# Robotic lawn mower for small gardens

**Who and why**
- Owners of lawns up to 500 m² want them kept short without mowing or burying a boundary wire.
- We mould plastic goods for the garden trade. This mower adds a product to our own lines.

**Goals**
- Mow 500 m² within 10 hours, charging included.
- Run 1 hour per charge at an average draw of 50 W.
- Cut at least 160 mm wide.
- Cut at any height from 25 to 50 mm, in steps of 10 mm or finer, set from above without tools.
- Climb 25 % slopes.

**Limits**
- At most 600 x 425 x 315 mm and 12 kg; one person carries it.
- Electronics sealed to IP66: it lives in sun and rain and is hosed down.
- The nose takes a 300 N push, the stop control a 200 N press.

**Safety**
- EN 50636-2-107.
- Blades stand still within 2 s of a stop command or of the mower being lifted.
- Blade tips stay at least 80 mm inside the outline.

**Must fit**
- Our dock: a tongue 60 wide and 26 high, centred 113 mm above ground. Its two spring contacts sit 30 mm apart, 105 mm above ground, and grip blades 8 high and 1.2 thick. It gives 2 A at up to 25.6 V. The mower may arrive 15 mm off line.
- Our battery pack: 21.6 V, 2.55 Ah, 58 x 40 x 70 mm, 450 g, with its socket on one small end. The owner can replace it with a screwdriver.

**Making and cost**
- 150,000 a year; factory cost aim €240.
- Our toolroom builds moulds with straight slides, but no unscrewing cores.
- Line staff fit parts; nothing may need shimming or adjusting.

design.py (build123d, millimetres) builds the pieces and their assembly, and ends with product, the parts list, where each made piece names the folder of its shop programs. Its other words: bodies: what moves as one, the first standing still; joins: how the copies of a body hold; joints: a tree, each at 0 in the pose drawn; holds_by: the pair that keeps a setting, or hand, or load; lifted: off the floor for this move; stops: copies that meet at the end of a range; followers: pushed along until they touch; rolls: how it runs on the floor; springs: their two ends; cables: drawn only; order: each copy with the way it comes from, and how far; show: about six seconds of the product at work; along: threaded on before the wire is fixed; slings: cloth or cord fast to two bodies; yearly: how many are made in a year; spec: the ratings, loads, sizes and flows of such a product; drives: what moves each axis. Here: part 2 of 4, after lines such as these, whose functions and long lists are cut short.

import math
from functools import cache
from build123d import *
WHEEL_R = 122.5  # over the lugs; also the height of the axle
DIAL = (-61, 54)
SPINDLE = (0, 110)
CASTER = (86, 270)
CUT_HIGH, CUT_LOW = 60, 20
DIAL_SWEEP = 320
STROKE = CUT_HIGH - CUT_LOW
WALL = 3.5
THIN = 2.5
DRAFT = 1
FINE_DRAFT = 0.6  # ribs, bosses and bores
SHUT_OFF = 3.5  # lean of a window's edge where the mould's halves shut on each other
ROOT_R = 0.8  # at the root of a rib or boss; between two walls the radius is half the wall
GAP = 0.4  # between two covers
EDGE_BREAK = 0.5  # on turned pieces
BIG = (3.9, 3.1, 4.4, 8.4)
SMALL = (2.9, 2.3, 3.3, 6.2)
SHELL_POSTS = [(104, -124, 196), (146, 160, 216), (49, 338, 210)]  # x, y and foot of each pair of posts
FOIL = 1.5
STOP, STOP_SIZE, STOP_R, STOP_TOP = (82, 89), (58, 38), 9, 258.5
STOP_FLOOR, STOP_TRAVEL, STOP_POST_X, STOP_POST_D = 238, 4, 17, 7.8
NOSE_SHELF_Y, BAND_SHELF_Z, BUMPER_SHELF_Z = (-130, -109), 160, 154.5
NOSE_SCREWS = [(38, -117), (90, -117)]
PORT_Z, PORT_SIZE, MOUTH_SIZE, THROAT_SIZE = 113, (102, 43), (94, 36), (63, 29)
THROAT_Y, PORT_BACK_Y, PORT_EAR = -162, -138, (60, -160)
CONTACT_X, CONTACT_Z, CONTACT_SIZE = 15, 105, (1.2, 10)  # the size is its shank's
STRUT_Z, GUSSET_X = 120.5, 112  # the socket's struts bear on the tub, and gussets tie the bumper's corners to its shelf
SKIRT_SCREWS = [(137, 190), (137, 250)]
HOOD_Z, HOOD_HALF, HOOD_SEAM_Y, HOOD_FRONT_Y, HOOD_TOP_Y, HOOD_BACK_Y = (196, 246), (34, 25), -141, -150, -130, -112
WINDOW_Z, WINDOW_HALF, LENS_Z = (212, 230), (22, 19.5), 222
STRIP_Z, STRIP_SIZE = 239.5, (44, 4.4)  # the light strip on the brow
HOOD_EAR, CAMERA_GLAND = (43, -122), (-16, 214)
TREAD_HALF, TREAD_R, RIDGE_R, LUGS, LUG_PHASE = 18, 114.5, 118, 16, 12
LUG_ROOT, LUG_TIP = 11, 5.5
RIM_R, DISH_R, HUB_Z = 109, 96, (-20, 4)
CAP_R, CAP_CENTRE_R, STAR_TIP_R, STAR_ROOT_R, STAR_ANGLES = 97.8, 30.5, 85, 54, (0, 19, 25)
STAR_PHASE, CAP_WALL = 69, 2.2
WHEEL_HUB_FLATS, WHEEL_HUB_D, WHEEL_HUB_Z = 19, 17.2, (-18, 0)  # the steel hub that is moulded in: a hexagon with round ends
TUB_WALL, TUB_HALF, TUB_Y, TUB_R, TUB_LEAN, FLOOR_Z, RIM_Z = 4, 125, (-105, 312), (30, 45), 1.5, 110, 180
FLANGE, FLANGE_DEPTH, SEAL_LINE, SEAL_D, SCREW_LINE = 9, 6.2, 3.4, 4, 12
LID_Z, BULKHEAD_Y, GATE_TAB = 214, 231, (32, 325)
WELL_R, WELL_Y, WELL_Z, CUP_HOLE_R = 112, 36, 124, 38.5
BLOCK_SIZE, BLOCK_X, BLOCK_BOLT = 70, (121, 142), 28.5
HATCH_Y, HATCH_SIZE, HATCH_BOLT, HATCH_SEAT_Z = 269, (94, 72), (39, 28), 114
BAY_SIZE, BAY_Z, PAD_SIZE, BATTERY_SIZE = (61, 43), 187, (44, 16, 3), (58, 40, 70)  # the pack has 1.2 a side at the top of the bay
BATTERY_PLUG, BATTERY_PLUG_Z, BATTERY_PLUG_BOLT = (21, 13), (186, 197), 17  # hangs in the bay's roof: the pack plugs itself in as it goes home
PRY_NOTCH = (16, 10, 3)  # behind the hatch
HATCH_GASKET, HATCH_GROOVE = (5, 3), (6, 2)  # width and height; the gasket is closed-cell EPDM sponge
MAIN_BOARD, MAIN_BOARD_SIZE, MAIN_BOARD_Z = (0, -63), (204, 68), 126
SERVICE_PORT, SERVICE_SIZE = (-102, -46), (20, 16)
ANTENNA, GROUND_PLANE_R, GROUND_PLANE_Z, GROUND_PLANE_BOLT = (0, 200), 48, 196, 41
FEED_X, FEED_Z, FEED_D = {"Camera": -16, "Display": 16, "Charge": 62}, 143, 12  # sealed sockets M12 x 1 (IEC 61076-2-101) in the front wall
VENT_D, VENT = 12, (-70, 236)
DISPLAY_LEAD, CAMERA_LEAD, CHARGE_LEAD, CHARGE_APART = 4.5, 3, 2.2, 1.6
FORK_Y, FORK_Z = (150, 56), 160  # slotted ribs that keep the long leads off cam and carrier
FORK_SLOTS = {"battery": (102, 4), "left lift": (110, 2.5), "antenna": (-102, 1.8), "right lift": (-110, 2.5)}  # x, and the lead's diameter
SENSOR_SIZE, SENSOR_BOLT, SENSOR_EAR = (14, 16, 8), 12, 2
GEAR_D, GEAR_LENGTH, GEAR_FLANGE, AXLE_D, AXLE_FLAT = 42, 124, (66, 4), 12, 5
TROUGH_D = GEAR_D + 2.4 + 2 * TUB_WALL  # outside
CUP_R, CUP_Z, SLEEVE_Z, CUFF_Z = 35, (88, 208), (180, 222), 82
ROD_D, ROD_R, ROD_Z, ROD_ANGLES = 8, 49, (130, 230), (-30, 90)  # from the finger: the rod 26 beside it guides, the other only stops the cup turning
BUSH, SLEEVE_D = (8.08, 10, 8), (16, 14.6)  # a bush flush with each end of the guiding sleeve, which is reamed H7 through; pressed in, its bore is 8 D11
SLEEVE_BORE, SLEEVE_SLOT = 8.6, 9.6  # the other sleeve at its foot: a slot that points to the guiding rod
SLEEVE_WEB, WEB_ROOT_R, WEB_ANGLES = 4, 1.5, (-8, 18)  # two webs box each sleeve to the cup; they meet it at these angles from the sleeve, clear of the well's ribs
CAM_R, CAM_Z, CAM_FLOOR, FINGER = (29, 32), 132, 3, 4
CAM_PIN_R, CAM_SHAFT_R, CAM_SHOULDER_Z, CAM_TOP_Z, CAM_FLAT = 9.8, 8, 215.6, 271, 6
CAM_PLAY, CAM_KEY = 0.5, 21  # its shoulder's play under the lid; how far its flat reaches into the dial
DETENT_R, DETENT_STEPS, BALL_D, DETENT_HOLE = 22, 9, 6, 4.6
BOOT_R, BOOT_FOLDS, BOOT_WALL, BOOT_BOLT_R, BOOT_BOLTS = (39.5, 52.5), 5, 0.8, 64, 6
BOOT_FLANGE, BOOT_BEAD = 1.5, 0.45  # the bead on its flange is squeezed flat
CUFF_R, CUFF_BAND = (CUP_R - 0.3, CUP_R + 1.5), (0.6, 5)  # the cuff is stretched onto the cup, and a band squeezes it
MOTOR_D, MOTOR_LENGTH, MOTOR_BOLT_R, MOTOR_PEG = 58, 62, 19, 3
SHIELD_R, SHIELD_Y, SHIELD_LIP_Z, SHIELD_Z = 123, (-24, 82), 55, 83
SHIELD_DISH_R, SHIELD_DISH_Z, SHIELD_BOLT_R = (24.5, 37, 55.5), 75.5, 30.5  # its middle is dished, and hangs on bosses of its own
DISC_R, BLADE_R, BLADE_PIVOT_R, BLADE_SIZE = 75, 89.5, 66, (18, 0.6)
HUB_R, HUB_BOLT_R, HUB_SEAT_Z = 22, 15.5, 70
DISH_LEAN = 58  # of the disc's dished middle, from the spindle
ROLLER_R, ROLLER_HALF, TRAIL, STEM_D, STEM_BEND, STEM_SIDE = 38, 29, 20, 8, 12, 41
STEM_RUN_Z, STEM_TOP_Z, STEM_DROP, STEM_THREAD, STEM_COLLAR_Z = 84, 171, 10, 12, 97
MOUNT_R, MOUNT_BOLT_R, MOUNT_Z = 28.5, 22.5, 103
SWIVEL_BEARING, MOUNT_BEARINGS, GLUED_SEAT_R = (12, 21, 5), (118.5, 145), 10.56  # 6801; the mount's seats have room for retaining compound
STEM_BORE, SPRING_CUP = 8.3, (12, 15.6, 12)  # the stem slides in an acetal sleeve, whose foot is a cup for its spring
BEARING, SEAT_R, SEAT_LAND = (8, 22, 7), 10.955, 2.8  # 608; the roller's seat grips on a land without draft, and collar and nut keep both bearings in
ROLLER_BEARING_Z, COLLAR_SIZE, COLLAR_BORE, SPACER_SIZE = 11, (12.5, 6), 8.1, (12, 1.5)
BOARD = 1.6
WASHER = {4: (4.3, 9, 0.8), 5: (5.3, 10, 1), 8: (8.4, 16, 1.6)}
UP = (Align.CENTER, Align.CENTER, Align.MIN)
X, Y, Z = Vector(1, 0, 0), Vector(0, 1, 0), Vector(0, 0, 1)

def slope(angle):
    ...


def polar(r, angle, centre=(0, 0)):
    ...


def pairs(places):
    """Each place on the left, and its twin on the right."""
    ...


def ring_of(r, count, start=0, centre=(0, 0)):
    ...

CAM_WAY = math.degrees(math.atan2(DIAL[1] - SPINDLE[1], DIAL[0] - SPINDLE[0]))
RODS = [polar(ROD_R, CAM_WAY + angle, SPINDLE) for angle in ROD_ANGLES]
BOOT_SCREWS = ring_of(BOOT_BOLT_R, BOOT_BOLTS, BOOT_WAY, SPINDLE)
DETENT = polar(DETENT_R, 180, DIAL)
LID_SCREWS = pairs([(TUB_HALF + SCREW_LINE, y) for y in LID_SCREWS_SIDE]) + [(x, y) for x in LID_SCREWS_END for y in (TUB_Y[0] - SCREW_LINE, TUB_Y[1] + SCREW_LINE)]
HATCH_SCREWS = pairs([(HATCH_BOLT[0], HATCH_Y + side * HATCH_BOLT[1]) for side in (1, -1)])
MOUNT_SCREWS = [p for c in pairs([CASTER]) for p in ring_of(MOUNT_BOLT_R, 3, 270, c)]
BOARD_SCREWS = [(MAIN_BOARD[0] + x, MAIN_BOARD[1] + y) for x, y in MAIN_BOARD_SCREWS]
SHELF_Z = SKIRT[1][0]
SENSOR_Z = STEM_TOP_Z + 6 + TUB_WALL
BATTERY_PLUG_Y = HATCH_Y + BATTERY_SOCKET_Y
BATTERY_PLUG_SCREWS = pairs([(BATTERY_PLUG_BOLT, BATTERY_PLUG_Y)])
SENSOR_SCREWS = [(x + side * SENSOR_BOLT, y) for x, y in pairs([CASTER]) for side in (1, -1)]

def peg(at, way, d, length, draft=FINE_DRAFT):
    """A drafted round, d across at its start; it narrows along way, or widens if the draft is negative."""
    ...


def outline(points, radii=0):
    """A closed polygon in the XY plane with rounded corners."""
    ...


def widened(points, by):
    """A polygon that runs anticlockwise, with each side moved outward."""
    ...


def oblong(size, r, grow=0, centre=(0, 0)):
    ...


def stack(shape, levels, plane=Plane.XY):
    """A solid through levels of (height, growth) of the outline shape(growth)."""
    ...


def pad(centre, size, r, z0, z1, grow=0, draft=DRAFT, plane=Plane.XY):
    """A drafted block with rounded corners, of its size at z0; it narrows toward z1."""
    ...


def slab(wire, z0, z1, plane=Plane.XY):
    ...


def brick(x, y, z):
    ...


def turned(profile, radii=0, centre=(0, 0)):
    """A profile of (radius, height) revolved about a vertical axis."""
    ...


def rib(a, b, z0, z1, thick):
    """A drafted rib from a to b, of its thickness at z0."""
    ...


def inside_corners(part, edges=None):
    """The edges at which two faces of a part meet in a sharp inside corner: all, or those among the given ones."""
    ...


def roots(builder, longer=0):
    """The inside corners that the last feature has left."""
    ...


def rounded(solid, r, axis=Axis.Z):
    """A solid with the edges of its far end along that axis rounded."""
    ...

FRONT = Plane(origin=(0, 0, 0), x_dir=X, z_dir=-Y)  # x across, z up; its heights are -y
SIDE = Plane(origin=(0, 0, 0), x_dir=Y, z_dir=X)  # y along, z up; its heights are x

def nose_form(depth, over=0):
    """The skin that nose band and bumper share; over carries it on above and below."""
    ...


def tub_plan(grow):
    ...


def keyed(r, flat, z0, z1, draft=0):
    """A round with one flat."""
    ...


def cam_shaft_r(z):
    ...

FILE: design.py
def camera_window(grow):
    return outline(widened([(WINDOW_HALF[0], WINDOW_Z[0]), (WINDOW_HALF[1], WINDOW_Z[1]), (-WINDOW_HALF[1], WINDOW_Z[1]), (-WINDOW_HALF[0], WINDOW_Z[0])], grow), 4 + grow)


def bezel_outline(grow):
    return outline(widened([(HOOD_HALF[0], HOOD_Z[0]), (HOOD_HALF[1], HOOD_Z[1]), (-HOOD_HALF[1], HOOD_Z[1]), (-HOOD_HALF[0], HOOD_Z[0])], grow), [0, max(4 + grow, 1), max(4 + grow, 1), 0])


@cache
def make_camera_bezel():
    back, face, front = -HOOD_SEAM_Y, -HOOD_FRONT_Y - 2.5, -HOOD_FRONT_Y
    with BuildPart() as bezel:
        add(stack(bezel_outline, [(back, 0), (front - 3, -0.3), (front - 1, -1.4), (front, -3.4)], FRONT))
        # The face lies back between a brow and a foot
        add(slab(outline([(-face, WINDOW_Z[0] - 2), (-face, WINDOW_Z[1] + 3), (-front - 1, WINDOW_Z[1] + 7), (-front - 1, WINDOW_Z[0] - 5)]), -50, 50, SIDE), mode=Mode.SUBTRACT)
        add(stack(bezel_outline, [(back, -THIN), (face - THIN, -THIN - 0.2)], FRONT), mode=Mode.SUBTRACT)
        add(stack(camera_window, [(face - THIN, 0), (face - 1, 0), (face + 0.5, 0.8)], FRONT), mode=Mode.SUBTRACT)
        # Seat of the light strip, and the slot behind it
        add(pad((0, STRIP_Z), STRIP_SIZE, STRIP_SIZE[1] / 2 - 0.2, front - FOIL, front, grow=0.1, draft=-DRAFT, plane=FRONT), mode=Mode.SUBTRACT)
        add(pad((0, STRIP_Z), STRIP_SIZE, STRIP_SIZE[1] / 2 - 0.2, front, face - THIN, grow=-0.9, plane=FRONT), mode=Mode.SUBTRACT)
        for x in (-10, 10):
            add(peg((x, -face + 2, WINDOW_Z[0] - 7), Y, SMALL[3], 13.5))
            add(peg((x, -face + 15.5, WINDOW_Z[0] - 7), -Y, SMALL[1], 12), mode=Mode.SUBTRACT)
    return bezel.part


@cache
def make_light_strip():
    with BuildPart() as strip:
        with BuildSketch():
            RectangleRounded(*STRIP_SIZE, STRIP_SIZE[1] / 2 - 0.2)
        extrude(amount=FOIL)
    return strip.part


@cache
def make_camera_glass():
    back = -HOOD_FRONT_Y - 2.5 - THIN
    with BuildPart() as glass:
        add(slab(camera_window(2), back - 1, back, FRONT))
    return glass.part


@cache
def make_camera():
    board = HOOD_FRONT_Y + 18
    with BuildPart() as camera:
        add(brick((-WINDOW_HALF[0], WINDOW_HALF[0]), (board, board + BOARD), (WINDOW_Z[0] - 11, STRIP_Z + 1)))
        add(brick((4 - WINDOW_HALF[0], WINDOW_HALF[0] - 4), (board - 4, board), (STRIP_Z - 2, STRIP_Z + 1)))  # the strip's LEDs
        add(peg((CAMERA_GLAND[0], board, CAMERA_GLAND[1]), Y, CAMERA_LEAD + 3, BOARD + 2, 0))
        add(brick((-9, 9), (board - 4, board), (LENS_Z - 9, LENS_Z + 9)))
        add(turned([(0, 0), (8, 0), (8, 5), (6, 6), (0, 7.5)]).moved(Location(Plane(origin=(0, board - 4, LENS_Z), z_dir=-Y))))
        add([peg((x, board, WINDOW_Z[0] - 7), Y, SMALL[2], BOARD, 0) for x in (-10, 10)], mode=Mode.SUBTRACT)
    return camera.part


# Charging socket

def port_section(size, r, y, grow=0):
    return oblong(size, r, grow, (0, PORT_Z)).moved(Location(FRONT.offset(-y)))


def port_funnel(depth):
    return rounded(Solid.make_loft([port_section(MOUTH_SIZE, 5, -190, depth + 0.3), port_section(MOUTH_SIZE, 5, -176, depth), port_section(THROAT_SIZE, 4, THROAT_Y, depth * 1.2),
                                    port_section(THROAT_SIZE, 4, PORT_BACK_Y + depth, depth * 1.2 - 0.5)], ruled=True), ROOT_R + depth / 2, Axis.Y)


@cache
def make_charging_socket():
    (ear_x, ear_y), frame = PORT_EAR, PORT_SIZE[0] / 2 - 1.2
    with BuildPart() as socket:
        add(pad((0, PORT_Z), PORT_SIZE, 7, -ear_y - WALL, 190, draft=FINE_DRAFT, plane=FRONT))
        add(pad((0, PORT_Z), (2 * ear_x + 13, 19), 2, -ear_y - WALL, -ear_y, plane=FRONT))
        fillet(roots(socket), ROOT_R)
        add(pad((0, PORT_Z), PORT_SIZE, 7, -ear_y - WALL - 1, 172, grow=-2.2, plane=FRONT), mode=Mode.SUBTRACT)
        add(port_funnel(THIN))
        add(nose_form(0), mode=Mode.INTERSECT)
        add(port_funnel(0), mode=Mode.SUBTRACT)
        for side in (1, -1):
            legs = [((side * (frame + 7), STRUT_Z), (16, 2.8)), ((side * frame, STRUT_Z + 3), (2.4, 8.8))]
            strut = Solid.fuse(*[pad(centre, size, 0, -ear_y - WALL, -TUB_Y[0], draft=FINE_DRAFT, plane=FRONT) for centre, size in legs])
            add(strut.fillet(THIN / 2, inside_corners(strut)))
        add(tub_body(0)[0], mode=Mode.SUBTRACT)
        for x in (-CONTACT_X, CONTACT_X):
            add(pad((x, CONTACT_Z), CONTACT_SIZE, 0, -PORT_BACK_Y, -PORT_BACK_Y + 2, grow=0.9, draft=-DRAFT, plane=FRONT), mode=Mode.SUBTRACT)  # a flat seat for the contact's shoulder
            add(pad((x, CONTACT_Z), CONTACT_SIZE, 0, -PORT_BACK_Y - 1, -PORT_BACK_Y - 7, grow=2, plane=FRONT))
            add(pad((x, CONTACT_Z), CONTACT_SIZE, 0, -PORT_BACK_Y + 1, -PORT_BACK_Y - 8, grow=-0.04, draft=0, plane=FRONT), mode=Mode.SUBTRACT)
        add([peg((x, y, PORT_Z), Y, SMALL[2], WALL, 0) for x, y in pairs([PORT_EAR])], mode=Mode.SUBTRACT)
    return socket.part


# Half of a contact, from the socket's back wall: blade, shoulder, shank with two barbs, tab 9.5 x 1.2 (IEC 61210)
CONTACT_HALF = [(-23, 2), (-19, 4), (-1.5, 4), (-1.5, 5.8), (0, 5.8), (0, 5), (2, 5), (3.5, 4.5), (3.5, 5), (4.5, 5), (6, 4.5), (6, 5), (6.8, 5), (7.5, 4.75), (18, 4.75), (19, 3.75)]


@cache
def make_contact():
    """Pressed in from the front, so that docking pushes it onto its shoulder."""
    with BuildPart() as contact:
        with BuildSketch():
            Polygon(*[(x, -y) for x, y in CONTACT_HALF], *CONTACT_HALF[::-1], align=None)
            with Locations((14, 0)):
                Circle(0.9, mode=Mode.SUBTRACT)
        extrude(amount=CONTACT_SIZE[0])
    return contact.part

# Chassis

def well_plan(grow):
    r, y = WELL_R + grow, WELL_Y - grow
    x = math.sqrt(r ** 2 - (SPINDLE[1] - y) ** 2)
    return Wire([Edge.make_three_point_arc((x, y), (0, SPINDLE[1] + r), (-x, y)), Edge.make_line((-x, y), (x, y))])


def tub_body(depth):
    """The tub's hull, depth inside its underside: the motors' trough, the cutting well, and the pockets of casters, hatch and battery."""
    top, lean = RIM_Z + bool(depth), (RIM_Z - FLOOR_Z) * slope(TUB_LEAN)
    hull = stack(tub_plan, [(FLOOR_Z + depth, -4 - depth * 0.4), (FLOOR_Z + 4 + depth * 0.4, -depth), (top, lean - depth)])
    trough = peg((-TUB_HALF, 0, WHEEL_R), X, TROUGH_D - 2 * depth, 2 * TUB_HALF, 0) & pad((0, 0), (2 * BLOCK_X[0] + 1.6 + TUB_WALL - depth, 70), 0, WHEEL_R, 90)  # its ends run into the motors' blocks
    pockets = [stack(well_plan, [(FLOOR_Z - 1, depth), (WELL_Z - 3 + depth * 0.6, depth - 0.5), (WELL_Z + depth, depth * 0.6 - 3.5)]),
               peg((*DIAL, WELL_Z - 1), Z, 2 * (9.5 + depth), CAM_Z - TUB_WALL - WELL_Z + 1 + depth), peg((*DIAL, WELL_Z), Z, 2 * (CAM_PIN_R - TUB_WALL + depth), 17 + depth),
               pad((0, HATCH_Y), HATCH_SIZE, 9, FLOOR_Z - 1, HATCH_SEAT_Z + depth, grow=GAP + depth), pad((0, HATCH_Y), BAY_SIZE, 6, FLOOR_Z, BAY_Z + depth, grow=depth + 0.5, draft=FINE_DRAFT)]
    pockets += [peg((*c, FLOOR_Z - 1), Z, 2 * (14.6 + depth), STEM_TOP_Z + 6 - FLOOR_Z + depth) for c in pairs([CASTER])]
    return hull.fuse(trough), pockets


def motor_block():
    """The ribbed pad on the left wall that a gearmotor's flange is screwed to; its heights are x."""
    centre, (inner, outer), floor = (0, WHEEL_R), BLOCK_X, TUB_HALF - 1
    block = pad(centre, (BLOCK_SIZE, BLOCK_SIZE), 6.5, inner, outer, plane=SIDE) & pad((0, 0), (500, 100), 0, RIM_Z, 80).moved(Location((inner + 249.2, 0, 0)))
    pocket = pad(centre, (BLOCK_SIZE, BLOCK_SIZE), 6.5, outer + 1, floor + 1, grow=-3.2, plane=SIDE).cut(peg((floor, *centre), X, GEAR_D + 9.4, 22))
    bolts = [(i * BLOCK_BOLT, WHEEL_R + j * BLOCK_BOLT) for i in (1, -1) for j in (1, -1)]
    pocket = pocket.cut(*[peg((floor, *p), X, BIG[3] + 0.4, 22) for p in bolts], *[rib((math.copysign(17, y), WHEEL_R + math.copysign(17, z - WHEEL_R)), (math.copysign(34, y), WHEEL_R + math.copysign(34, z - WHEEL_R)), floor, outer + 2, 2.6).moved(Location(SIDE)) for y, z in bolts])
    holes = [peg((outer, *centre), -X, GEAR_D + 0.9, outer - inner + 2), peg((outer, *centre), -X, GEAR_D + 5.6, 1.5, 0), *[peg((outer, *p), -X, BIG[1], 18) for p in bolts]]
    return block.cut(pocket), holes


def saddle(block):
    """Both motors' blocks and the underside of the trough between them, blended into them and into the floor."""
    with BuildPart() as part:
        with BuildSketch(SIDE) as section:
            with Locations((0, WHEEL_R)):
                Circle(TROUGH_D / 2)
                Rectangle(BLOCK_SIZE - TUB_WALL, WHEEL_R - FLOOR_Z, align=(Align.CENTER, Align.MAX))
            fillet(section.vertices().group_by(Axis.Y)[0].sort_by(Axis.X)[1:3], TUB_WALL / 2)
        extrude(amount=BLOCK_X[0] + 2, both=True)
        add([block, block.mirror(Plane.YZ)])
        fillet(roots(part).filter_by_position(Axis.X, -BLOCK_X[0] - 1, BLOCK_X[0] + 1).filter_by_position(Axis.Z, 0, FLOOR_Z + 1), TUB_WALL / 2)
    return part.part


def feed_holes():
    return [peg((x, TUB_Y[0] + TUB_WALL, FEED_Z), -Y, FEED_D + 0.3, 2 * TUB_WALL, -FINE_DRAFT) for x in FEED_X.values()]


def seal_groove():
    return stack(tub_plan, [(RIM_Z - 3.2, SEAL_LINE + 2.4), (RIM_Z + 1, SEAL_LINE + 2.5)]).cut(stack(tub_plan, [(RIM_Z - 4, SEAL_LINE - 2.4), (RIM_Z + 2, SEAL_LINE - 2.5)]))


@cache
def make_tub():
    (hull, pockets), (room, covers), (block, block_holes) = tub_body(0), tub_body(TUB_WALL), motor_block()
    floor, ceiling, r = FLOOR_Z + TUB_WALL, WELL_Z + TUB_WALL, TUB_WALL / 2
    well, *cam_seat, hatch_seat, bay, left_tower, right_tower = [cover & brick((-200, 200), (-200, 400), (FLOOR_Z + 1, 200)) for cover in covers]
    hanging = [(p, RIM_Z - 16) for p in LID_SCREWS] + [(p, SHELF_Z) for p in pairs(SKIRT_SCREWS)] + [(p, BAND_SHELF_Z + WALL) for p in pairs(NOSE_SCREWS)]
    on_wall = lambda x, y: (min(max(x, -TUB_HALF), TUB_HALF), min(max(y, TUB_Y[0]), TUB_Y[1]))
    in_block = lambda edge: abs((edge @ 0.5).X) > TUB_HALF - 0.5 and max(abs((edge @ 0.5).Y), abs((edge @ 0.5).Z - WHEEL_R)) < BLOCK_SIZE / 2 - 2
    with BuildPart() as tub:
        add(hull)
        add(stack(tub_plan, [(RIM_Z - FLANGE_DEPTH - 0.4, 0), (RIM_Z - FLANGE_DEPTH, FLANGE - 0.1), (RIM_Z, FLANGE)]))
        fillet(roots(tub), r)
        add(saddle(block))
        fillet(roots(tub).filter_by_position(Axis.Z, floor + 1, RIM_Z).filter_by(in_block, reverse=True), r)
        fillet(inside_corners(tub.part).filter_by(in_block), ROOT_R)
        add(room, mode=Mode.SUBTRACT)
        fillet(inside_corners(tub.part).filter_by(Plane.XY).filter_by_position(Axis.Z, floor - 0.1, floor + r).filter_by(lambda edge: abs((edge @ 0.5).Y) > GEAR_D), r)
        # What stands on the floor: well, cam's seat, casters' towers, bulkhead, hatch's seat and battery bay
        add([well, *cam_seat, left_tower, right_tower])
        fillet(roots(tub).filter_by_position(Axis.Z, FLOOR_Z, CAM_Z - 1), r)  # the cam bears beside its pin's root
        add([rib((-TUB_HALF + 2, BULKHEAD_Y), (TUB_HALF - 2, BULKHEAD_Y), floor - 1, 150, 3), *(rib((x, BULKHEAD_Y), (x, TUB_Y[1] - 2), floor - 1, 146, 3) for x in (-54, 54))])
        fillet(roots(tub, 5), ROOT_R)
        add(brick((5 - HATCH_SIZE[0] / 2, HATCH_SIZE[0] / 2 - 5), (BULKHEAD_Y, TUB_Y[1] - 2.5), (floor, HATCH_SEAT_Z + TUB_WALL)))  # the seat's middle, blended into the rear wall
        fillet(roots(tub).filter_by(Axis.X), ROOT_R)
        add(hatch_seat)
        add(bay)
        fillet(roots(tub), r)
        # Ribs on floor, walls and well, and the forks for the leads
        slots = [pad((x, SPINDLE[1]), (d, 2 * WELL_R), 0, FORK_Z - d / 2, RIM_Z, draft=-FINE_DRAFT) for x, d in FORK_SLOTS.values()]
        add([rib((x, TUB_Y[0] + 2), (x, -24), floor - 1, floor + 6, 2.4) for x in (-70, -35, 35, 70)])
        add([rib((side * (TUB_HALF - 1.5), y), (side * (TUB_HALF - 11), y), floor - 0.5, RIM_Z - 8, 2.8) for side in (1, -1) for y in (-62, 178, 215, 245)]
            + [rib((side * (TUB_HALF - 1.5), y), (side * (TUB_HALF - 29), y), floor - 0.5, FORK_Z + 7, 2.8).cut(*slots) for side in (1, -1) for y in FORK_Y]
            + [rib(polar(CUP_HOLE_R + 3, a, SPINDLE), polar(WELL_R - 3, a, SPINDLE), ceiling - 1, ceiling + 12, 2.8) for a in (-25, 0, 55, 90, 112, 155, 180)])
        fillet(roots(tub, 20), ROOT_R)
        add(pockets[:4] + [rounded(pocket, r) for pocket in pockets[4:]], mode=Mode.SUBTRACT)
        fillet(roots(tub, WELL_R).filter_by_position(Axis.Z, WELL_Z - 4, WELL_Z + 1), r)
        add(block_holes + [hole.mirror(Plane.YZ) for hole in block_holes], mode=Mode.SUBTRACT)
        # Rim: bosses for lid, skirt and nose, each with a gusset to the wall, and the gasket's groove
        add([peg((*p, RIM_Z), -Z, BIG[3] + 0.6, RIM_Z - foot) for p, foot in hanging])
        add([rib(on_wall(*p), p, RIM_Z, foot + 1, 3.4) for p, foot in hanging])
        add([peg((*p, RIM_Z), -Z, BIG[1], 13.8) for p in LID_SCREWS], mode=Mode.SUBTRACT)
        add([peg((*p, foot), Z, BIG[1], 14) for p, foot in hanging[len(LID_SCREWS):]] + [peg((*p, RIM_Z), -Z, 4.6, RIM_Z - SHELF_Z - 16) for p in pairs(SKIRT_SCREWS)], mode=Mode.SUBTRACT)
        add(pad(GATE_TAB, (14, 12), 2, RIM_Z, RIM_Z - TUB_WALL))
        add(seal_groove(), mode=Mode.SUBTRACT)
        # Blind bosses for what is screwed on from below
        below = [(p, FLOOR_Z) for p in MOUNT_SCREWS] + [(p, HATCH_SEAT_Z) for p in HATCH_SCREWS] + [(p, WELL_Z) for p in BOOT_SCREWS]
        add([peg((*p, z + 1), Z, BIG[3] + 0.2, 13) for p, z in below])
        add([peg((*p, z), Z, BIG[1], 11.5) for p, z in below], mode=Mode.SUBTRACT)
        # Main board's posts, guide rods' sockets and the detent's pocket
        add([peg((*p, floor - 1), Z, SMALL[3] + 0.6, MAIN_BOARD_Z - floor + 1) for p in BOARD_SCREWS])
        add([peg((*p, MAIN_BOARD_Z), -Z, SMALL[1], MAIN_BOARD_Z - floor) for p in BOARD_SCREWS], mode=Mode.SUBTRACT)
        add([peg((*p, SENSOR_Z - 1), Z, SMALL[3] + 0.2, SENSOR_SIZE[2] + 1) for p in SENSOR_SCREWS])
        add([peg((*p, SENSOR_Z + SENSOR_SIZE[2]), -Z, SMALL[1], SENSOR_SIZE[2] + 1) for p in SENSOR_SCREWS], mode=Mode.SUBTRACT)
        add([peg((*p, ceiling - 1), Z, ROD_D + 6.6, SLEEVE_Z[0] - STROKE - ceiling + 1) for p in RODS])
        fillet(roots(tub).filter_by(Plane.XY).filter_by_position(Axis.Z, ceiling - 0.1, ceiling + 0.1), ROOT_R)
        add([peg((*p, ROD_Z[0]), Z, ROD_D - 0.08, 20, 0) for p in RODS], mode=Mode.SUBTRACT)
        add([peg((*DETENT, WELL_Z + 1), Z, BALL_D + 6, CAM_Z - WELL_Z - 1.4), peg((*DETENT, WELL_Z + 1), -Z, BALL_D + 6, WELL_Z + 1 - FLOOR_Z + 1.5)])
        add(peg((*DETENT, FLOOR_Z + 1), Z, BALL_D + 0.2, 30, -FINE_DRAFT), mode=Mode.SUBTRACT)
        add([peg((*p, BATTERY_PLUG_Z[1]), -Z, SMALL[3], BATTERY_PLUG_Z[1] - BAY_Z - 2, -FINE_DRAFT) for p in BATTERY_PLUG_SCREWS])
        add([peg((*p, BATTERY_PLUG_Z[1]), -Z, SMALL[1], 8.2) for p in BATTERY_PLUG_SCREWS], mode=Mode.SUBTRACT)
        # Openings: the motor's cup, the battery's plug, the three sockets, the service port; and the notch that the hatch is prised out by
        add(peg((*SPINDLE, WELL_Z), Z, 2 * CUP_HOLE_R, TUB_WALL), mode=Mode.SUBTRACT)
        add(pad((0, BATTERY_PLUG_Y), BATTERY_PLUG, 2, BAY_Z, BAY_Z + TUB_WALL, grow=1), mode=Mode.SUBTRACT)
        add(feed_holes(), mode=Mode.SUBTRACT)
        add(pad(SERVICE_PORT, SERVICE_SIZE, 4, FLOOR_Z, floor), mode=Mode.SUBTRACT)
        add(pad((0, HATCH_Y + HATCH_SIZE[1] / 2 + 2), PRY_NOTCH[:2], 3, FLOOR_Z - 1, FLOOR_Z + PRY_NOTCH[2]), mode=Mode.SUBTRACT)
    return tub.part


@cache
def make_lid_gasket():
    path = tub_plan(SEAL_LINE)
    with BuildPart() as gasket:
        add(Solid.sweep(Face(Wire.make_circle(SEAL_D / 2, Plane(origin=path @ 0, z_dir=path % 0))), path))
    return gasket.part


def lid_body(depth):
    """The lid's dome, with its towers over the guide rods, depth under its outside."""
    dome = stack(tub_plan, [(RIM_Z - bool(depth), 1.8 - depth), (LID_Z - 10 - depth * 0.4, 0.5 - depth), (LID_Z - depth, -9.5 - depth * 0.4)])
    dome = dome.fillet(1.5 * TUB_WALL - depth, dome.edges().filter_by_position(Axis.Z, LID_Z - 12, LID_Z).filter_by(Plane.XY))
    towers = [peg((*p, LID_Z - 5), Z, 2 * (13 - depth), SLEEVE_Z[1] + 5.4 + TUB_WALL - LID_Z - depth, 2) for p in RODS]
    return dome.fuse(*towers)

@cache
def make_lid():
    flange_top, ceiling = RIM_Z + TUB_WALL, LID_Z - TUB_WALL
    with BuildPart() as lid:
        add(stack(tub_plan, [(RIM_Z, FLANGE), (flange_top, FLANGE - 0.1)]))
        add([peg((*p, RIM_Z), Z, 11, TUB_WALL, 2) for p in LID_SCREWS])
        add(lid_body(0))
        add(peg((*DIAL, LID_Z - 1), Z, 25.6, 8.4))
        fillet(inside_corners(lid.part).filter_by(Plane.XY), TUB_WALL / 2)
        # Hollow posts that carry the shell
        for x, y, top in pairs(SHELL_POSTS):
            root = (x, math.copysign(1, y) * (abs(y) - (27 if y > 0 else 20))) if abs(x) < TUB_HALF else (math.copysign(TUB_HALF, x), y)
            add([peg((x, y, RIM_Z), Z, 16, top - RIM_Z), rib(root, (x, y), RIM_Z, flange_top, 13), rib(root, (x, y), RIM_Z + 1, min(top - 2, LID_Z - 14), 2.6)])
            fillet(roots(lid, 5), ROOT_R)
            add([peg((x, y, RIM_Z), Z, 10, top - WALL - RIM_Z), peg((x, y, top - WALL), Z, BIG[2], WALL, 0)], mode=Mode.SUBTRACT)
        add([peg((*p, SLEEVE_Z[1] + 2), Z, ROD_D + 6.6, ROD_Z[1] + 2 - SLEEVE_Z[1]) for p in RODS])
        add(lid_body(TUB_WALL), mode=Mode.SUBTRACT)
        add([turned([(0, SLEEVE_Z[1]), (ROD_D / 2 + 1.1, SLEEVE_Z[1]), (ROD_D / 2 + 0.12, SLEEVE_Z[1] + 2), (ROD_D / 2 + 0.04, ROD_Z[1] + 0.5), (0, ROD_Z[1] + 0.5)], centre=p) for p in RODS], mode=Mode.SUBTRACT)
        # Bore of the cam shaft's O-ring 16 x 2, with its lead-in
        add(turned([(0, ceiling - 1), (10.8, ceiling - 1), (9.75, LID_Z), (9.68, LID_Z + 4.6), (CAM_SHAFT_R + 0.15, LID_Z + 4.6), (CAM_SHAFT_R + 0.15, LID_Z + 9), (0, LID_Z + 9)], centre=DIAL), mode=Mode.SUBTRACT)
        add([peg((*p, RIM_Z), Z, BIG[2], TUB_WALL, -FINE_DRAFT) for p in LID_SCREWS], mode=Mode.SUBTRACT)
        add(peg((*VENT, ceiling), Z, VENT_D, TUB_WALL, 0), mode=Mode.SUBTRACT)
        posts = ring_of(GROUND_PLANE_BOLT, 3, 90, ANTENNA)
        add([peg((*p, GROUND_PLANE_Z + 1), Z, SMALL[3], ceiling - GROUND_PLANE_Z, -FINE_DRAFT) for p in posts])
        add([peg((*p, GROUND_PLANE_Z + 1), Z, SMALL[1], ceiling - GROUND_PLANE_Z - 1) for p in posts], mode=Mode.SUBTRACT)
        add([rib((-TUB_HALF + 12, y), (TUB_HALF - 12, y), ceiling + 1, ceiling - 9, 2.8) for y in (-78, -50, -14, 250, 282)])
        add([rib((x, -92), (x, 286), ceiling + 1, ceiling - 9, 2.8) for x in (-104, 104)] + [rib((x, y), (x, y + 110), ceiling + 1, ceiling - 9, 2.8) for x in (-54, 54) for y in (-94, 178)])
        fillet(roots(lid, 20), ROOT_R)
    return lid.part


HATCH_BOLTS = [(i * HATCH_BOLT[0], j * HATCH_BOLT[1]) for i in (1, -1) for j in (1, -1)]


@cache
def make_hatch():
    seat = HATCH_SEAT_Z - FLOOR_Z
    with BuildPart() as hatch:
        add(pad((0, 0), HATCH_SIZE, 9, 0, seat))
        with BuildSketch(Plane.XY.offset(seat)):
            RectangleRounded(*(size + 2 + 2 * HATCH_GROOVE[0] for size in BAY_SIZE), 7 + HATCH_GROOVE[0])
            RectangleRounded(*(size + 2 for size in BAY_SIZE), 7, mode=Mode.SUBTRACT)
        extrude(amount=-HATCH_GROOVE[1], mode=Mode.SUBTRACT)
        add([rib((-24, y), (24, y), 1, seat + 1, 2) for y in (-12, 12)])
        add([peg((*p, 0), Z, BIG[2], seat) for p in HATCH_BOLTS], mode=Mode.SUBTRACT)
    return hatch.part


@cache
def make_hatch_gasket():
    with BuildPart() as gasket:
        with BuildSketch():
            RectangleRounded(*(size + 3 + 2 * HATCH_GASKET[0] for size in BAY_SIZE), 7.5 + HATCH_GASKET[0])
            RectangleRounded(*(size + 3 for size in BAY_SIZE), 7.5, mode=Mode.SUBTRACT)
        extrude(amount=HATCH_GASKET[1])
    return gasket.part


@cache
def make_battery_pad():
    with BuildPart() as cushion:
        with BuildSketch():
            RectangleRounded(*PAD_SIZE[:2], 3)
        extrude(amount=PAD_SIZE[2])
    return cushion.part


@cache
def make_service_plug():
    shape = lambda g: oblong(SERVICE_SIZE, 4, g)
    with BuildPart() as plug:
        add(stack(shape, [(-2, 4.5), (0, 5)]))
        add(stack(shape, [(0, 0), (0.8, 0), (1.5, 0.45), (2.5, 0.45), (3.2, 0), (TUB_WALL, 0), (TUB_WALL + 0.5, 0.7), (TUB_WALL + 2, -0.6)]))  # sealing bead, then barb
        add(stack(shape, [(0, -2.4), (TUB_WALL + 2, -2.2)]), mode=Mode.SUBTRACT)
    return plug.part


@cache
def make_ground_plane():
    with BuildPart() as plane:
        with BuildSketch():
            Circle(GROUND_PLANE_R)
            with PolarLocations(GROUND_PLANE_BOLT, 3, 90):
                Circle(SMALL[2] / 2, mode=Mode.SUBTRACT)
            Circle(3, mode=Mode.SUBTRACT)
        extrude(amount=1)
    return plane.part


# Drive wheel; z points outward along the axle

WHEEL_SEAT = TREAD_HALF - 4
CAP_HOOKS = range(0, 360, 90)


def spun(shape, angle):
    return shape.rotate(Axis.Z, angle)


def two_flats(grow, z0, z1):
    """The section of the wheel's shaft."""
    one = keyed(AXLE_D / 2 + grow, AXLE_FLAT + grow, z0, z1)
    return one & spun(one, 180)


def wheel_hub_hexagon():
    return outline(ring_of(WHEEL_HUB_FLATS / 2 / math.cos(math.radians(30)), 6), 1)


def wheel_hub_form():
    """The steel hub without its bore."""
    low, high = WHEEL_HUB_Z
    return slab(wheel_hub_hexagon(), low, high).fuse(peg((0, 0, low), -Z, WHEEL_HUB_D, low - HUB_Z[0], 8), peg((0, 0, high), Z, WHEEL_HUB_D, HUB_Z[1] - high, 8))


@cache
def make_wheel_hub():
    with BuildPart() as hub:
        add(wheel_hub_form())
        add(two_flats(0.03, *HUB_Z), mode=Mode.SUBTRACT)
    return hub.part


def rim_keys():
    return [spun(rib((RIM_R - 1, 0), (RIM_R + 1.3, 0), WHEEL_SEAT, 3 - TREAD_HALF, 5), 360 * (k + 0.5) / LUGS) for k in range(LUGS)]


def hook_windows():
    return [spun(pad((DISH_R - 1.2, 0), (5.5, 12), 0, 5, HUB_Z[0] - 1, draft=-SHUT_OFF), angle) for angle in CAP_HOOKS]


@cache
def make_wheel():
    low, inner, seat, r = HUB_Z[0], 3 - TREAD_HALF, WHEEL_SEAT, WALL / 2
    profile = [(0, low), (DISH_R - 0.5, low), (DISH_R + 0.1, seat - WALL), (RIM_R - 3.9, seat - WALL), (RIM_R - 3.5, inner), (RIM_R - 0.35, inner), (RIM_R, seat), (DISH_R - 2.9, seat),
               (DISH_R - 3.5, low + 4), (13.8, low + 4), (13.5, WHEEL_HUB_Z[1] + 1), (11, HUB_Z[1]), (0, HUB_Z[1])]
    with BuildPart() as wheel:
        add(spun(turned(profile, [0, r + WALL, r, r, 0, 0, 0, 0, r, r, 0, 0, 0]), 360 * 1.5 / 24))
        add([spun(rib((DISH_R - 1, 0), (RIM_R - 2, 0), seat - 1, inner + 1, 2.4), 360 * (k + 0.5) / 24) for k in range(24)])
        add([spun(rib((12.5 + 36.5 * (k % 2), 0), (DISH_R - 2, 0), low + 2, 0.5 - 4.5 * (k % 2), 3), 360 * (k + 0.5) / 24) for k in range(24)])
        fillet(inside_corners(wheel.part).filter_by(lambda edge: edge.length > WALL), ROOT_R)
        add(rim_keys())
        add(hook_windows(), mode=Mode.SUBTRACT)
        add(wheel_hub_form(), mode=Mode.SUBTRACT)
    return wheel.part


@cache
def make_tread():
    half, inner = TREAD_HALF, 3 - TREAD_HALF
    lug = lambda z, tip, less: outline([(TREAD_R - 2, -LUG_ROOT / 2 + less), (tip, -LUG_TIP / 2 + less), (tip, LUG_TIP / 2 - less), (TREAD_R - 2, LUG_ROOT / 2 - less)], [0, 1.2, 1.2, 0]).moved(Location((0, 0, z)))
    row = lambda way: Solid.make_loft([lug(0, WHEEL_R, 0), lug(way * (half - 5), WHEEL_R - 0.2, 0.2), lug(way * half, WHEEL_R - 3.5, 0.3)], ruled=True)
    with BuildPart() as tread:
        add(turned([(CAP_R + 0.4, WHEEL_SEAT), (CAP_R + 0.5, half), (TREAD_R - 1.6, half), (TREAD_R - 0.3, half - 1.5), (TREAD_R, 2), (RIDGE_R - 0.1, 1.6), (RIDGE_R, 0), (RIDGE_R - 0.1, -1.6), (TREAD_R, -2),
                    (TREAD_R - 0.3, 1.5 - half), (TREAD_R - 1.6, -half), (RIM_R - 1.6, -half), (RIM_R - 1.7, inner), (RIM_R - 0.35, inner), (RIM_R, WHEEL_SEAT)]))
        add([spun(row(way), 360 * (k + (way < 0) / 2) / LUGS) for k in range(LUGS) for way in (1, -1)])
        add(rim_keys(), mode=Mode.SUBTRACT)
    return tread.part


def cap_body(depth):
    """The wheel cover's dome with its sunken star and raised centre, depth under its face."""
    def dome(edge, middle, foot):
        arc = Edge.make_three_point_arc((0, middle - depth), (CAP_R / 2, middle - (middle - edge) / 4 - depth), (CAP_R - depth, edge - depth))
        sides = Wire.make_polygon([(CAP_R - depth, edge - depth), (CAP_R - depth + 0.1, foot), (0, foot), (0, middle - depth)], close=False)
        return Solid.revolve(Face(Wire([arc, *sides.edges()])).moved(Location(Plane.XZ)), 360, Axis.Z)
    points = [polar(r, -72 * k - a - STAR_PHASE + LUG_PHASE) for k in range(5) for r, a in zip((STAR_TIP_R, STAR_TIP_R - 1, STAR_ROOT_R), STAR_ANGLES)][::-1]
    star = stack(lambda g: outline(widened(points, g), 3), [(TREAD_HALF + 6, 4.5 + depth * 0.45), (WHEEL_SEAT - 2, -8.5 + depth * 0.45)]).moved(Location((0, 0, -depth)))
    centre = peg((0, 0, WHEEL_SEAT), Z, 2 * (CAP_CENTRE_R + 0.5 - depth), TREAD_HALF + 4.5 - WHEEL_SEAT - depth, 4)
    return dome(TREAD_HALF + 0.3, TREAD_HALF + 4.4, WHEEL_SEAT - 5 - depth).cut(star.cut(dome(WHEEL_SEAT - 0.5, TREAD_HALF + 3, 0))).fuse(centre)


@cache
def make_wheel_cover():
    r = DISH_R - 3.7
    hook = outline([(r - 2.1, TREAD_HALF - 0.5), (r - 1.9, 1.5), (r, 1.5), (r + 1.3, 4.3), (r + 1.3, 4.9), (r + 0.1, 4.9), (r + 0.2, WHEEL_SEAT), (CAP_R - 1.5, WHEEL_SEAT), (CAP_R - 1.5, TREAD_HALF - 0.5)],
                   [0, 0, 0, 0, 0, 0, 0.5, 0, 0])
    with BuildPart() as cover:
        add(cap_body(0))
        add(cap_body(CAP_WALL), mode=Mode.SUBTRACT)
        fillet(inside_corners(cover.part), CAP_WALL / 2)
        add(turned([(DISH_R - 2, 0), (CAP_R + 2, 0), (CAP_R + 2, WHEEL_SEAT), (DISH_R - 2, WHEEL_SEAT)]), mode=Mode.SUBTRACT)
        add([spun(slab(hook, -5, 5, FRONT), angle) for angle in CAP_HOOKS])
        fillet(roots(cover).filter_by(lambda edge: math.hypot((edge @ 0.5).X, (edge @ 0.5).Y) < r - 1), ROOT_R)
    return cover.part


# Cutting unit, round the spindle's axis, at its highest

MOTOR_FACE_Z = CUP_Z[0] + 3.5
MOTOR_BOLTS, MOTOR_PIN, SHIELD_BOLTS = ring_of(MOTOR_BOLT_R, 4), polar(MOTOR_BOLT_R, 45), ring_of(SHIELD_BOLT_R, 4, 45)
SLEEVES = [polar(ROD_R, CAM_WAY + angle) for angle in ROD_ANGLES]
BUSH_Z = (SLEEVE_Z[0], SLEEVE_Z[1] - BUSH[2])
HUB_BOLTS = ring_of(HUB_BOLT_R, 3, 60)
BLADE_ANGLES = (0, 120, 240)
DISC_Z, INSERT_SIZE = CUT_HIGH + 1.2, (5, 8)
CAM_REACH = math.dist(DIAL, SPINDLE)
CAM_LEAD = STROKE * 360 / DIAL_SWEEP


@cache
def make_carrier():
    """The motor's cup, with two guide sleeves and the finger that rides the cam."""
    (low, top), part = CUP_Z, SLEEVE_Z[0]
    wide, tip, nose = CUP_R + (part - CUFF_Z) * slope(FINE_DRAFT), CAM_REACH - CAM_R[0] + 1, part + FINGER / 2
    slot = lambda grow: oblong((SLEEVE_SLOT, SLEEVE_BORE), 4, grow)
    between_rods = Plane(origin=SLEEVES[1], x_dir=Vector(*SLEEVES[1]) - Vector(*SLEEVES[0]), z_dir=Z)
    with BuildPart() as carrier:
        add(turned([(0, part), (wide, part), (wide - 0.3, top), (0, top)]))
        for angle, p, d in zip(ROD_ANGLES, SLEEVES, SLEEVE_D):
            add(peg((*p, part), Z, d, SLEEVE_Z[1] - part))
            add([rib(polar(CUP_R - 2, CAM_WAY + angle + spread), polar((d - SLEEVE_WEB - 1) / 2, CAM_WAY + angle + side * 70, p), part, top - 1, SLEEVE_WEB) for side, spread in zip((-1, 1), WEB_ANGLES)])
            fillet(roots(carrier, 20), WEB_ROOT_R)
        add(turned([(0, low), (CUP_R - 2.9, low), (CUP_R - 2.7, CUFF_Z), (CUP_R - 0.6, CUFF_Z), (CUP_R, CUFF_Z + 0.6), (wide, part), (0, part)]))
        # The bushes' seat and the other rod's slot, each with its lead-ins
        add([peg((*SLEEVES[0], part), Z, BUSH[1], SLEEVE_Z[1] - part, 0), *[peg((*SLEEVES[0], z), way, BUSH[1] + 1, 0.6, 45) for z, way in zip(SLEEVE_Z, (Z, -Z))]], mode=Mode.SUBTRACT)
        add(stack(slot, [(part, 0.5), (part + 0.5, 0), (SLEEVE_Z[1], (SLEEVE_Z[1] - part) * slope(FINE_DRAFT))], between_rods), mode=Mode.SUBTRACT)
        finger = outline([(-FINGER / 2, part), (FINGER / 2, part), (FINGER / 2 - 0.3, top - 1), (0.3 - FINGER / 2, top - 1)], [FINGER / 2 - 0.1, FINGER / 2 - 0.1, 0, 0])
        add(spun(slab(finger, CUP_R - 1, tip, SIDE) & slab(outline([(0, part - 1), (tip, part - 1), (tip - 0.2, nose + 10), (CUP_R, top), (0, top)]), -5, 5, FRONT), CAM_WAY))
        add(peg((0, 0, MOTOR_FACE_Z), Z, 2 * (CUP_R - 3.4), top - MOTOR_FACE_Z, -FINE_DRAFT), mode=Mode.SUBTRACT)
        add(spun(slab(outline([(-5, part + 2), (5, part + 2), (5.5, top + 1), (-5.5, top + 1)], [3, 3, 0, 0]), CUP_R - 8, CUP_R + 5, SIDE), CAM_WAY + 180), mode=Mode.SUBTRACT)  # the lead's way out
        # The shield's bosses
        add([peg((*p, low + 1), -Z, BIG[3], low + 1 - SHIELD_DISH_Z - WALL) for p in SHIELD_BOLTS])
        add([peg((*p, SHIELD_DISH_Z + WALL), Z, BIG[1], 10.1) for p in SHIELD_BOLTS], mode=Mode.SUBTRACT)
        # The motor's pilot, the peg that clocks it, its four screws and the groove of its O-ring 50 x 2
        add(peg((*MOTOR_PIN, MOTOR_FACE_Z), Z, MOTOR_PEG, 2, 8))
        add([peg((0, 0, low), Z, 22.2, 3.5, 0), *[peg((*p, low), Z, 4.5, 3.5) for p in MOTOR_BOLTS]], mode=Mode.SUBTRACT)
        add(turned([(24.7, MOTOR_FACE_Z - 1.5), (27.4, MOTOR_FACE_Z - 1.5), (27.4, MOTOR_FACE_Z + 1), (24.7, MOTOR_FACE_Z + 1)]), mode=Mode.SUBTRACT)
    return carrier.part


def cam_track(angle):
    """The track's height, that many degrees clockwise of the finger; the finger's round nose touches a little uphill."""
    rise = CAM_LEAD / (2 * math.pi * CAM_R[0])
    return SLEEVE_Z[0] - STROKE * angle / DIAL_SWEEP - FINGER / 2 * (math.hypot(1, rise) - 1) - 0.02


@cache
def make_height_cam():
    """A barrel whose rim is one turn of a helix, with the dial's shaft in its middle."""
    (inner, outer), base, top, seal, thrust = CAM_R, CAM_Z + CAM_FLOOR, SLEEVE_Z[0] + 9, CAM_SHOULDER_Z, LID_Z - TUB_WALL - CAM_PLAY
    steps = [-8 + (DIAL_SWEEP + 16) * k / 21 for k in range(22)]
    cuts = [Wire.make_polygon([(*polar(r, -a), z) for r, z in ((inner - 2, cam_track(a)), (outer + 2, cam_track(a)), (outer + 2, top + 5), (inner - 2, top + 5))]) for a in steps]
    # The lug between the track's ends stops the dial both ways
    flank = lambda angle, side: Plane(origin=(*polar(FINGER / 2 + 0.05, angle + 90 * side), SLEEVE_Z[0] - (side < 0) * STROKE + 2), z_dir=Vector(*polar(1, angle + 90 * side), -slope(FINE_DRAFT)))
    lug = turned([(inner - 3, base), (outer + 3, base), (outer + 3, top + 6), (inner - 3, top + 6)]).split(flank(0, 1)).split(flank(-DIAL_SWEEP, -1))
    with BuildPart() as cam:
        add(turned([(9.9, CAM_Z), (outer + 0.3, CAM_Z), (outer - 0.3, top), (inner + 0.3, top), (inner - 0.3, base), (12.9, base), (12.1, thrust), (9.5, thrust), (9.4, seal), (CAM_SHAFT_R, seal),
                    (cam_shaft_r(CAM_TOP_Z - 1), CAM_TOP_Z - 1), (cam_shaft_r(CAM_TOP_Z) - 0.8, CAM_TOP_Z), (4.3, CAM_TOP_Z), (3.7, seal + 0.5), (0, seal + 0.5), (0, seal - 2), (6.5, seal - 2), (6.6, thrust - 3), (9.1, thrust - 3)],
                   [0] * 4 + [CAM_FLOOR / 2] * 2 + [0] * 13))
        add(Solid.make_loft(cuts).cut(lug), mode=Mode.SUBTRACT)
        add(spun(slab(outline([(CAM_FLAT, CAM_TOP_Z - CAM_KEY - 2), (12, CAM_TOP_Z - CAM_KEY - 2), (12, CAM_TOP_Z + 1), (CAM_FLAT - 0.25, CAM_TOP_Z + 1)]), -10, 10, FRONT), -CAM_WAY - 180), mode=Mode.SUBTRACT)
        add([peg((*p, CAM_Z), Z, DETENT_HOLE, CAM_FLOOR, 0) for p in ring_of(DETENT_R, DETENT_STEPS, -CAM_WAY)], mode=Mode.SUBTRACT)
    return cam.part


def make_guide_rod():
    with BuildPart() as rod:
        Cylinder(ROD_D / 2, ROD_Z[1] - ROD_Z[0], align=UP)
        chamfer(rod.edges().filter_by(GeomType.CIRCLE), EDGE_BREAK)
    return rod.part


def boot_folds():
    low, top = CUP_Z[0] + 3, WELL_Z - 5
    return [(BOOT_R[k % 2], low + (top - low) * k / (2 * BOOT_FOLDS)) for k in range(2 * BOOT_FOLDS + 1)]


@cache
def make_bellows():
    """EPDM of 45 Shore A: a cuff on the cup below, a flange between its ring and the well above. Drawn out by the whole stroke it pulls with under 4 N, against the deck's 10."""
    folds, low, inner, rim = boot_folds(), CUP_Z[0], BOOT_R[0], BOOT_BOLT_R - 4.5
    half = BOOT_WALL / 2 * math.dist(*folds[:2]) / (folds[1][1] - folds[0][1])
    bead = lambda r, z: [(r + 1, z), (r + 0.5, z + BOOT_BEAD), (r - 0.5, z + BOOT_BEAD), (r - 1, z)]
    with BuildPart() as bellows:
        add(turned([(CUFF_R[0], CUFF_Z + 0.6), (CUFF_R[1], CUFF_Z + 0.6), (CUFF_R[1], low + 0.5), *[(r + half, z) for r, z in folds], (inner + half, WELL_Z - BOOT_FLANGE), (rim, WELL_Z - BOOT_FLANGE), (rim, WELL_Z),
                    *bead(rim - 2.5, WELL_Z), (inner - 0.5, WELL_Z), *[(r - half, z) for r, z in folds[::-1]], (CUFF_R[0], low + 1.5)]))
    return bellows.part


@cache
def make_bellows_ring():
    top, bolts = WELL_Z - BOOT_FLANGE, ring_of(BOOT_BOLT_R, BOOT_BOLTS)
    with BuildPart() as ring:
        add(turned([(BOOT_R[1] + 2.2, top - WALL), (BOOT_BOLT_R + 6, top - WALL), (BOOT_BOLT_R + 5.9, top), (BOOT_R[1] + 2.3, top)]))
        add([peg((*p, top - 1), Z, 8, BOOT_FLANGE + 1) for p in bolts])
        add([peg((*p, top - WALL), Z, BIG[2], WALL + BOOT_FLANGE) for p in bolts], mode=Mode.SUBTRACT)
    return ring.part


def shield_profile(depth):
    """From the middle to the lip, depth above the underside."""
    hole, flat, cone = SHIELD_DISH_R
    return [(hole + depth * slope(DRAFT), SHIELD_DISH_Z + depth), (flat - depth * 0.2, SHIELD_DISH_Z + depth), (cone - depth * 0.2, SHIELD_Z + depth),
            (SHIELD_R - 18 + depth * 0.8, SHIELD_Z + depth), (SHIELD_R - 13 + depth, SHIELD_LIP_Z + depth)]


@cache
def make_shield():
    middle = sum(SHIELD_Y) / 2
    plan = pad((0, middle), (2 * SHIELD_R + 20, SHIELD_Y[1] - SHIELD_Y[0]), 0, SHIELD_LIP_Z - 1, CUP_Z[0] + 1).fuse(peg((0, 0, SHIELD_LIP_Z - 1), Z, 2 * DISC_R - 6, 40, DRAFT))
    with BuildPart() as shield:
        add(turned([*shield_profile(0), (SHIELD_R, SHIELD_LIP_Z), (SHIELD_R - 0.1, SHIELD_LIP_Z + WALL), *shield_profile(WALL)[::-1]], [0, 0, 0, 20, 1, 0, 0, 1, 23, 0, 0, 0]))
        add(plan, mode=Mode.INTERSECT)
        add([peg((*p, SHIELD_DISH_Z), Z, BIG[2], WALL, 0) for p in SHIELD_BOLTS], mode=Mode.SUBTRACT)
    return shield.part


def disc_body(depth):
    """What lies under the disc's underside, or depth above it: a rim, a three-lobed field and a dished middle."""
    lobes = peg((0, 0, DISC_Z - 5), Z, 2 * (DISC_R - 6 + depth * 0.6), 7.5 + depth, 25).cut(*[peg((*polar(BLADE_PIVOT_R + 5, a), DISC_Z - 6), Z, 2 * (15 - depth * 0.6), 15, -25) for a in BLADE_ANGLES])
    dish = peg((0, 0, DISC_Z - 5), Z, 2 * (42 + depth / math.cos(math.radians(DISH_LEAN))), HUB_SEAT_Z - WALL - DISC_Z + 5 + depth, DISH_LEAN)
    return peg((0, 0, DISC_Z - 5), Z, 2 * DISC_R + 10, 5 + depth, 0).fuse(lobes, dish)


@cache
def make_disc():
    with BuildPart() as disc:
        add(disc_body(WALL) & peg((0, 0, DISC_Z), Z, 2 * DISC_R, 20, DRAFT))
        add([peg((*polar(BLADE_PIVOT_R, a), DISC_Z + 1), Z, 10.5, INSERT_SIZE[1] + 2.5) for a in BLADE_ANGLES])
        add(disc_body(0), mode=Mode.SUBTRACT)
        add([peg((*polar(BLADE_PIVOT_R, a), DISC_Z), Z, INSERT_SIZE[0], INSERT_SIZE[1] + 1.5, 0) for a in BLADE_ANGLES], mode=Mode.SUBTRACT)  # for heat-set inserts M4, flush with the underside
        add([peg((0, 0, HUB_SEAT_Z), -Z, 14.2, WALL, 0), *[peg((*p, HUB_SEAT_Z), -Z, 4.5, WALL, 0) for p in HUB_BOLTS]], mode=Mode.SUBTRACT)
    return disc.part


HUB_BORE, HUB_PILOT, HUB_FLANGE, HUB_NECK, HUB_LENGTH, HUB_SET_Z = 8, (14, 3), 6, 20, 13, 9.5  # from the disc's seat


@cache
def make_hub():
    with BuildPart() as hub:
        with BuildSketch(Plane.XZ):
            Polygon((HUB_BORE / 2, -HUB_PILOT[1]), (HUB_PILOT[0] / 2 - EDGE_BREAK, -HUB_PILOT[1]), (HUB_PILOT[0] / 2, EDGE_BREAK - HUB_PILOT[1]), (HUB_PILOT[0] / 2, 0), (HUB_R, 0), (HUB_R, HUB_FLANGE), (HUB_NECK / 2, HUB_FLANGE),
                    (HUB_NECK / 2, HUB_LENGTH - EDGE_BREAK), (HUB_NECK / 2 - EDGE_BREAK, HUB_LENGTH), (HUB_BORE / 2 + EDGE_BREAK, HUB_LENGTH), (HUB_BORE / 2, HUB_LENGTH - EDGE_BREAK), align=None)
        revolve(axis=Axis.Z)
        add([peg((*p, 0), Z, 4, HUB_FLANGE, 0) for p in HUB_BOLTS] + [peg((0, 0, HUB_SET_Z), X, 4, HUB_NECK, 0)], mode=Mode.SUBTRACT)
    return hub.part


BLADE_TIP, BLADE_HEEL, BLADE_HOLE, BLADE_BEVEL = BLADE_R - BLADE_PIVOT_R, -10, 6.5, 18
BLADE_OUTLINE = [(BLADE_HEEL, -4), (BLADE_HEEL + 6, -BLADE_SIZE[0] / 2), (BLADE_TIP, -BLADE_SIZE[0] / 2), (BLADE_TIP, BLADE_SIZE[0] / 2), (BLADE_HEEL + 6, BLADE_SIZE[0] / 2), (BLADE_HEEL, 4)]


@cache
def make_blade():
    half, thick = BLADE_SIZE[0] / 2, BLADE_SIZE[1]
    with BuildPart() as blade:
        with BuildSketch():
            Polygon(*BLADE_OUTLINE, align=None)
            Circle(BLADE_HOLE / 2, mode=Mode.SUBTRACT)
        extrude(amount=thick)
        with BuildSketch(Plane.YZ):  # both long edges cut
            Polygon((-half, 0), (half, 0), (half - 2 / slope(BLADE_BEVEL), 2), (2 / slope(BLADE_BEVEL) - half, 2), align=None)
        extrude(amount=40, both=True, mode=Mode.INTERSECT)
    return blade.part


PIVOT_HEAD, PIVOT_SHOULDER, PIVOT_RELIEF, PIVOT_THREAD, PIVOT_SOCKET = (10, 3), (6.2, 1.3), (3.1, 1.2), (4, 7.5), (2.5, 2)


@cache
def make_pivot_screw():
    """A shoulder screw; z = 0 is the shoulder that bears on the insert, the thread points up."""
    head = -PIVOT_SHOULDER[1]
    with BuildPart() as screw:
        add(turned([(0, head - PIVOT_HEAD[1]), (PIVOT_HEAD[0] / 2 - 0.8, head - PIVOT_HEAD[1]), (PIVOT_HEAD[0] / 2, head - PIVOT_HEAD[1] + 0.8), (PIVOT_HEAD[0] / 2, head), (PIVOT_SHOULDER[0] / 2, head),
                    (PIVOT_SHOULDER[0] / 2, 0), (PIVOT_RELIEF[0] / 2, 0), (PIVOT_RELIEF[0] / 2, PIVOT_RELIEF[1]), (PIVOT_THREAD[0] / 2, PIVOT_RELIEF[1]), (PIVOT_THREAD[0] / 2, PIVOT_THREAD[1]), (0, PIVOT_THREAD[1])]))
        with BuildSketch(Plane.XY.offset(head - PIVOT_HEAD[1])):
            RegularPolygon(PIVOT_SOCKET[0] / 2, 6, major_radius=False)
        extrude(amount=PIVOT_SOCKET[1], mode=Mode.SUBTRACT)
    return screw.part


# Caster, round its swivel axis

MOUNT_BOLTS = ring_of(MOUNT_BOLT_R, 3, 270)
STEM_PATH = [(0, 0, STEM_TOP_Z), (0, 0, STEM_RUN_Z), (STEM_SIDE, 0, STEM_RUN_Z), (STEM_SIDE, TRAIL, ROLLER_R), (-ROLLER_HALF, TRAIL, ROLLER_R)]


@cache
def make_caster_mount():
    (low, high), seat, wide, foot = MOUNT_BEARINGS, GLUED_SEAT_R, SWIVEL_BEARING[2], MOUNT_Z
    with BuildPart() as mount:
        add(turned([(seat + 0.9, foot), (seat + 0.4, foot + 0.5), (seat + 0.25, low - 0.5), (seat + 0.06, low), (seat, low + wide), (seat - 0.95, low + wide), (seat - 0.72, high), (seat, high),
                    (seat + 0.06, high + wide - 0.5), (seat + 0.56, high + wide), (13.2, high + wide), (13.65, FLOOR_Z),
                    (MOUNT_R, FLOOR_Z), (MOUNT_R - 0.2, foot), (MOUNT_R - 2.2, foot), (MOUNT_R - 2.4, FLOOR_Z - WALL), (14, FLOOR_Z - WALL), (13.8, foot)]))
        add([rib(polar(13, a), polar(MOUNT_R - 1, a), FLOOR_Z - 1, foot + 0.5, 2) for k in range(3) for a in (300 + 120 * k, 330 + 120 * k, 360 + 120 * k)])
        add([peg((*p, FLOOR_Z - WALL), Z, BIG[2], WALL, 0) for p in MOUNT_BOLTS], mode=Mode.SUBTRACT)
    return mount.part


SLEEVE_FOOT_Z, SLEEVE_TOP_Z = STEM_COLLAR_Z + COLLAR_SIZE[1] + WASHER[8][2], MOUNT_BEARINGS[1] + SWIVEL_BEARING[2] - 1.5


@cache
def make_caster_sleeve():
    """Pressed into both inner rings, its shoulder under the lower one. On the ground its cup stands on the stem's washer and shuts the dirt out."""
    bore, room, cup, shank, shoulder, seat = STEM_BORE / 2, SPRING_CUP[0] / 2, SPRING_CUP[1] / 2, SWIVEL_BEARING[0] / 2 + 0.03, MOUNT_BEARINGS[0], SLEEVE_FOOT_Z + SPRING_CUP[2]
    with BuildPart() as sleeve:
        with BuildSketch(Plane.XZ):
            Polygon((room + 0.15, SLEEVE_FOOT_Z), (cup, SLEEVE_FOOT_Z), (cup, shoulder - 1), (cup - 0.6, shoulder), (shank, shoulder), (shank, SLEEVE_TOP_Z - 1), (shank - EDGE_BREAK, SLEEVE_TOP_Z),
                    (bore, SLEEVE_TOP_Z), (bore, seat + EDGE_BREAK), (bore + EDGE_BREAK, seat), (room, seat), align=None)
        revolve(axis=Axis.Z)
    return sleeve.part


@cache
def make_caster_stem():
    with BuildPart() as stem:
        with BuildLine() as path:
            FilletPolyline(*STEM_PATH, radius=STEM_BEND)
        with BuildSketch(Plane.XY.offset(STEM_TOP_Z)):
            Circle(STEM_D / 2)
        sweep(path=path.line)
    return stem.part


@cache
def make_collar():
    with BuildPart() as collar:
        Cylinder(COLLAR_SIZE[0] / 2, COLLAR_SIZE[1], align=UP)
        Hole(COLLAR_BORE / 2)
        chamfer(collar.edges().filter_by(GeomType.CIRCLE), EDGE_BREAK)
    return collar.part


@cache
def make_spacer():
    with BuildPart() as spacer:
        Cylinder(SPACER_SIZE[0] / 2, 2 * ROLLER_BEARING_Z, align=UP)
        Hole(SPACER_SIZE[0] / 2 - SPACER_SIZE[1])
    return spacer.part


ROLLER_PEG = 24


@cache
def make_roller_half():
    """Two are welded face to face, the peg of each in the socket of the other."""
    seat, r, half, z = SEAT_R, ROLLER_R, ROLLER_HALF, ROLLER_BEARING_Z
    with BuildPart() as roller:
        add(turned([(r, 0), (r - 0.8, 12), (r - 7, half), (seat + 0.6, half), (seat + 0.4, z + BEARING[2] + 1), (seat + 0.05, z + BEARING[2]), (seat, z + SEAT_LAND), (seat, z), (seat - 1.4, z), (seat - 1.2, 0), (seat + 2.4, 0), (seat + 3.2, half - WALL),
                    (r - 9, half - WALL), (r - 3.7, 11.5), (r - WALL, 0)], [0, 50, 6, 0, 0, 0, 0, 0, 0, 0, 0, 1, 4, 47, 0]))
        add([spun(rib((seat + 2, 0), (r - 1.6, 0), half - 1, 0, 2.4) & turned([(0, 0), (r - 1.5, 0), (r - 2.3, 12), (r - 8, half - 1), (0, half - 1)]), 60 * k) for k in range(6)])
        add([peg((x, 0, 0), Z, d, half - 1, -FINE_DRAFT) for x, d in ((-ROLLER_PEG, 6), (ROLLER_PEG, 3.8))] + [peg((ROLLER_PEG, 0, 0.5), -Z, 2.8, 3.5)])
        add(peg((-ROLLER_PEG, 0, 0), Z, 3, half - WALL - 1), mode=Mode.SUBTRACT)
        add([spun(pad((r + 0.8, 0), (4, 1.6), 0, -1, half, draft=-DRAFT), 30 + 60 * k) for k in range(6)], mode=Mode.SUBTRACT)
    return roller.part


# Springs: outside diameter, wire and fitted length

BALL_SEAT = math.sqrt(BALL_D ** 2 - DETENT_HOLE ** 2) / 2  # how far the ball's centre lies from a rim that it sits in
BALL_Z = CAM_Z - BALL_SEAT
STOP_SPRING = (14.5, 0.9, STOP_TOP - THIN - STOP_FLOOR)
